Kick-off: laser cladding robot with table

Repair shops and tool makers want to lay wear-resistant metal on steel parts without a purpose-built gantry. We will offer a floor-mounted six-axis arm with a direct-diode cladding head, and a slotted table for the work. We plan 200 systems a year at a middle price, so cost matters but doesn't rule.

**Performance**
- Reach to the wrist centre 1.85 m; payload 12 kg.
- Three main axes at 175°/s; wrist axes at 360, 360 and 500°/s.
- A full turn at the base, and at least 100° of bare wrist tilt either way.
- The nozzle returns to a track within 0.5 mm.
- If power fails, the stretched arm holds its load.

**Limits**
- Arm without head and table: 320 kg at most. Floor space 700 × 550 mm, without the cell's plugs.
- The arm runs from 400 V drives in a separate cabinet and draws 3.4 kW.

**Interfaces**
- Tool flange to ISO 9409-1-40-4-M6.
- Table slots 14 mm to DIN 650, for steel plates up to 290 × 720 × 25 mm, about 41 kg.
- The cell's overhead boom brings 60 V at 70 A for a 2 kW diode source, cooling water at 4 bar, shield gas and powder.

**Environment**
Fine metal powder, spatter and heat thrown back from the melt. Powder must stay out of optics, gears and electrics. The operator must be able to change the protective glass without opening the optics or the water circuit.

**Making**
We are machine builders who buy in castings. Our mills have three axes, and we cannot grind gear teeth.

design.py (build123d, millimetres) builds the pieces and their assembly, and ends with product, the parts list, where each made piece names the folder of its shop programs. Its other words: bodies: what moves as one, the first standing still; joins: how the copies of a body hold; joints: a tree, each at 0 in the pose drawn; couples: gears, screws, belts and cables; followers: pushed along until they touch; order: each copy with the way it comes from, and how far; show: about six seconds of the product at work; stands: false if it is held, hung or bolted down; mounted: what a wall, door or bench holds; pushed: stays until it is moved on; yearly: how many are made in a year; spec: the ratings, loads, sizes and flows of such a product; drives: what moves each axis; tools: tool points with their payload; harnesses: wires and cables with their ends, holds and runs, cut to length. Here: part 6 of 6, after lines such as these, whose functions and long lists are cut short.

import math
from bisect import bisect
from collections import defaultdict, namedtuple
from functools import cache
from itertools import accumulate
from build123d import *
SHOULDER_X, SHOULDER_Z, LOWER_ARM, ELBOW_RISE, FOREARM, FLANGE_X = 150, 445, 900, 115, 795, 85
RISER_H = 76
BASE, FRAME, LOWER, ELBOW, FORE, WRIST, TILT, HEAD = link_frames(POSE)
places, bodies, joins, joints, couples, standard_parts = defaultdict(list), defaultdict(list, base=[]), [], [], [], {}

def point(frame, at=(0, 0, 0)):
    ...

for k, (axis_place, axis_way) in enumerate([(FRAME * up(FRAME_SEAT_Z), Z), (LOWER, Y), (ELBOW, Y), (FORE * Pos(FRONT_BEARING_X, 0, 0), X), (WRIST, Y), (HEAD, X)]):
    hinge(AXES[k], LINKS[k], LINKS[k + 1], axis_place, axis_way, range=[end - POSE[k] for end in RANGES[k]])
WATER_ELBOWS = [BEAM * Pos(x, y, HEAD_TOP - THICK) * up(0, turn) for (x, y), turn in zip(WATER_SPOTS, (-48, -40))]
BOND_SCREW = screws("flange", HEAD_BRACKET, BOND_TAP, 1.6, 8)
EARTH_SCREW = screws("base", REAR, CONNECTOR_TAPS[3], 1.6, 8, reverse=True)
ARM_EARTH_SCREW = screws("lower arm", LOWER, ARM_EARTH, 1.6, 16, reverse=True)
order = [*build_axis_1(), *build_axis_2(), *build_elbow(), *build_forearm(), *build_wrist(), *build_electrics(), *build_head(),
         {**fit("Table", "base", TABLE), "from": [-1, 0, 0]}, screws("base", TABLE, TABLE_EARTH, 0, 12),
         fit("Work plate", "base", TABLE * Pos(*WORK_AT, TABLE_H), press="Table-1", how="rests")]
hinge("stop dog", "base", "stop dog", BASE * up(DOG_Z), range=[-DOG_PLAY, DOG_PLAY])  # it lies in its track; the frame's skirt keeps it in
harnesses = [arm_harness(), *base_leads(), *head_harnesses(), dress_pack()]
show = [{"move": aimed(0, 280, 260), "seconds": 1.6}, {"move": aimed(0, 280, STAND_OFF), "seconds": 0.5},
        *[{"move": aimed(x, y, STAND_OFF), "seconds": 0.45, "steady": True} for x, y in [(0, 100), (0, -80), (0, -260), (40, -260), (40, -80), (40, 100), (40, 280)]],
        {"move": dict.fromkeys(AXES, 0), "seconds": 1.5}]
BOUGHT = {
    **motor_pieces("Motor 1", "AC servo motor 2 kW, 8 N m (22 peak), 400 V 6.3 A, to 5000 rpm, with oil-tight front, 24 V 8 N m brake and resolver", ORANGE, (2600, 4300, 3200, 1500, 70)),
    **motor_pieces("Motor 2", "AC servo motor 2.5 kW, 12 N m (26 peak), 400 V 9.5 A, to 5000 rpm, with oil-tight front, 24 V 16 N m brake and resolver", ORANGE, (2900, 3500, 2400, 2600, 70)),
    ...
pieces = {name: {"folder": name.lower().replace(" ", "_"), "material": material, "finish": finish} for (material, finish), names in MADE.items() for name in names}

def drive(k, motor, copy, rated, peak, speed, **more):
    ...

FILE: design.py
product = {
    "name": "Laser cladding robot",
    "yearly": 200,
    "pieces": {**pieces, **BOUGHT, **standard_parts},
    "bodies": dict(bodies), "joins": joins, "joints": joints, "couples": couples,
    "followers": [{"joint": "stop dog", "between": ["Stop dog-1", "Stop pin-1"], "pushed": True}],
    # Motor times ratio (147, 161, 135, 53, 46.5, 38.3) times efficiency (0.78 in a reducer, 0.62 in a hypoid pair at a friction of 0.1); the reducers' ratings
    # and the wrist's teeth cap them. Motor 6 turns with axis 4 as well as with axis 5
    "drives": [drive(1, "Motor 1", 1, 900, 2300, 175), drive(2, "Motor 2", 1, 1500, 3300, 175), drive(3, "Motor 3", 1, 420, 1000, 175),
               drive(4, "Wrist motor", 1, 80, 140, 360), drive(5, "Wrist motor", 2, 45, 100, 360, **{"with": "axis 4"}),
               drive(6, "Wrist motor", 3, 15, 28, 500, **{"with": "axis 5"})],
    "tools": [{"on": "Flange shaft-1", "at": point(HEAD, (FLANGE_X, 0, 0)), "payload_kg": 12}],
    "harnesses": harnesses,
    "order": order,
    "show": show,
    "stands": False, "mounted": ["Base-1", "Table-1"],  # three M16 bolts hold the base; the table stands by its own weight
    # The arm weighs 284 kg; the head's 10 kg and the table's 230 kg are estimates.
    "spec": {"grams": 284000 + 10000 + 230000, "volts": 400, "watts": 3400, "mates": [["Flange shaft-1", "PCD 40"]],
             "flows": [{"of": "water", "bar": 4, "in": point(WATER_ELBOWS[0], (24, 0, RISER_H)), "out": point(WATER_ELBOWS[1], (24, 0, RISER_H)), "bore": 6}]},
}
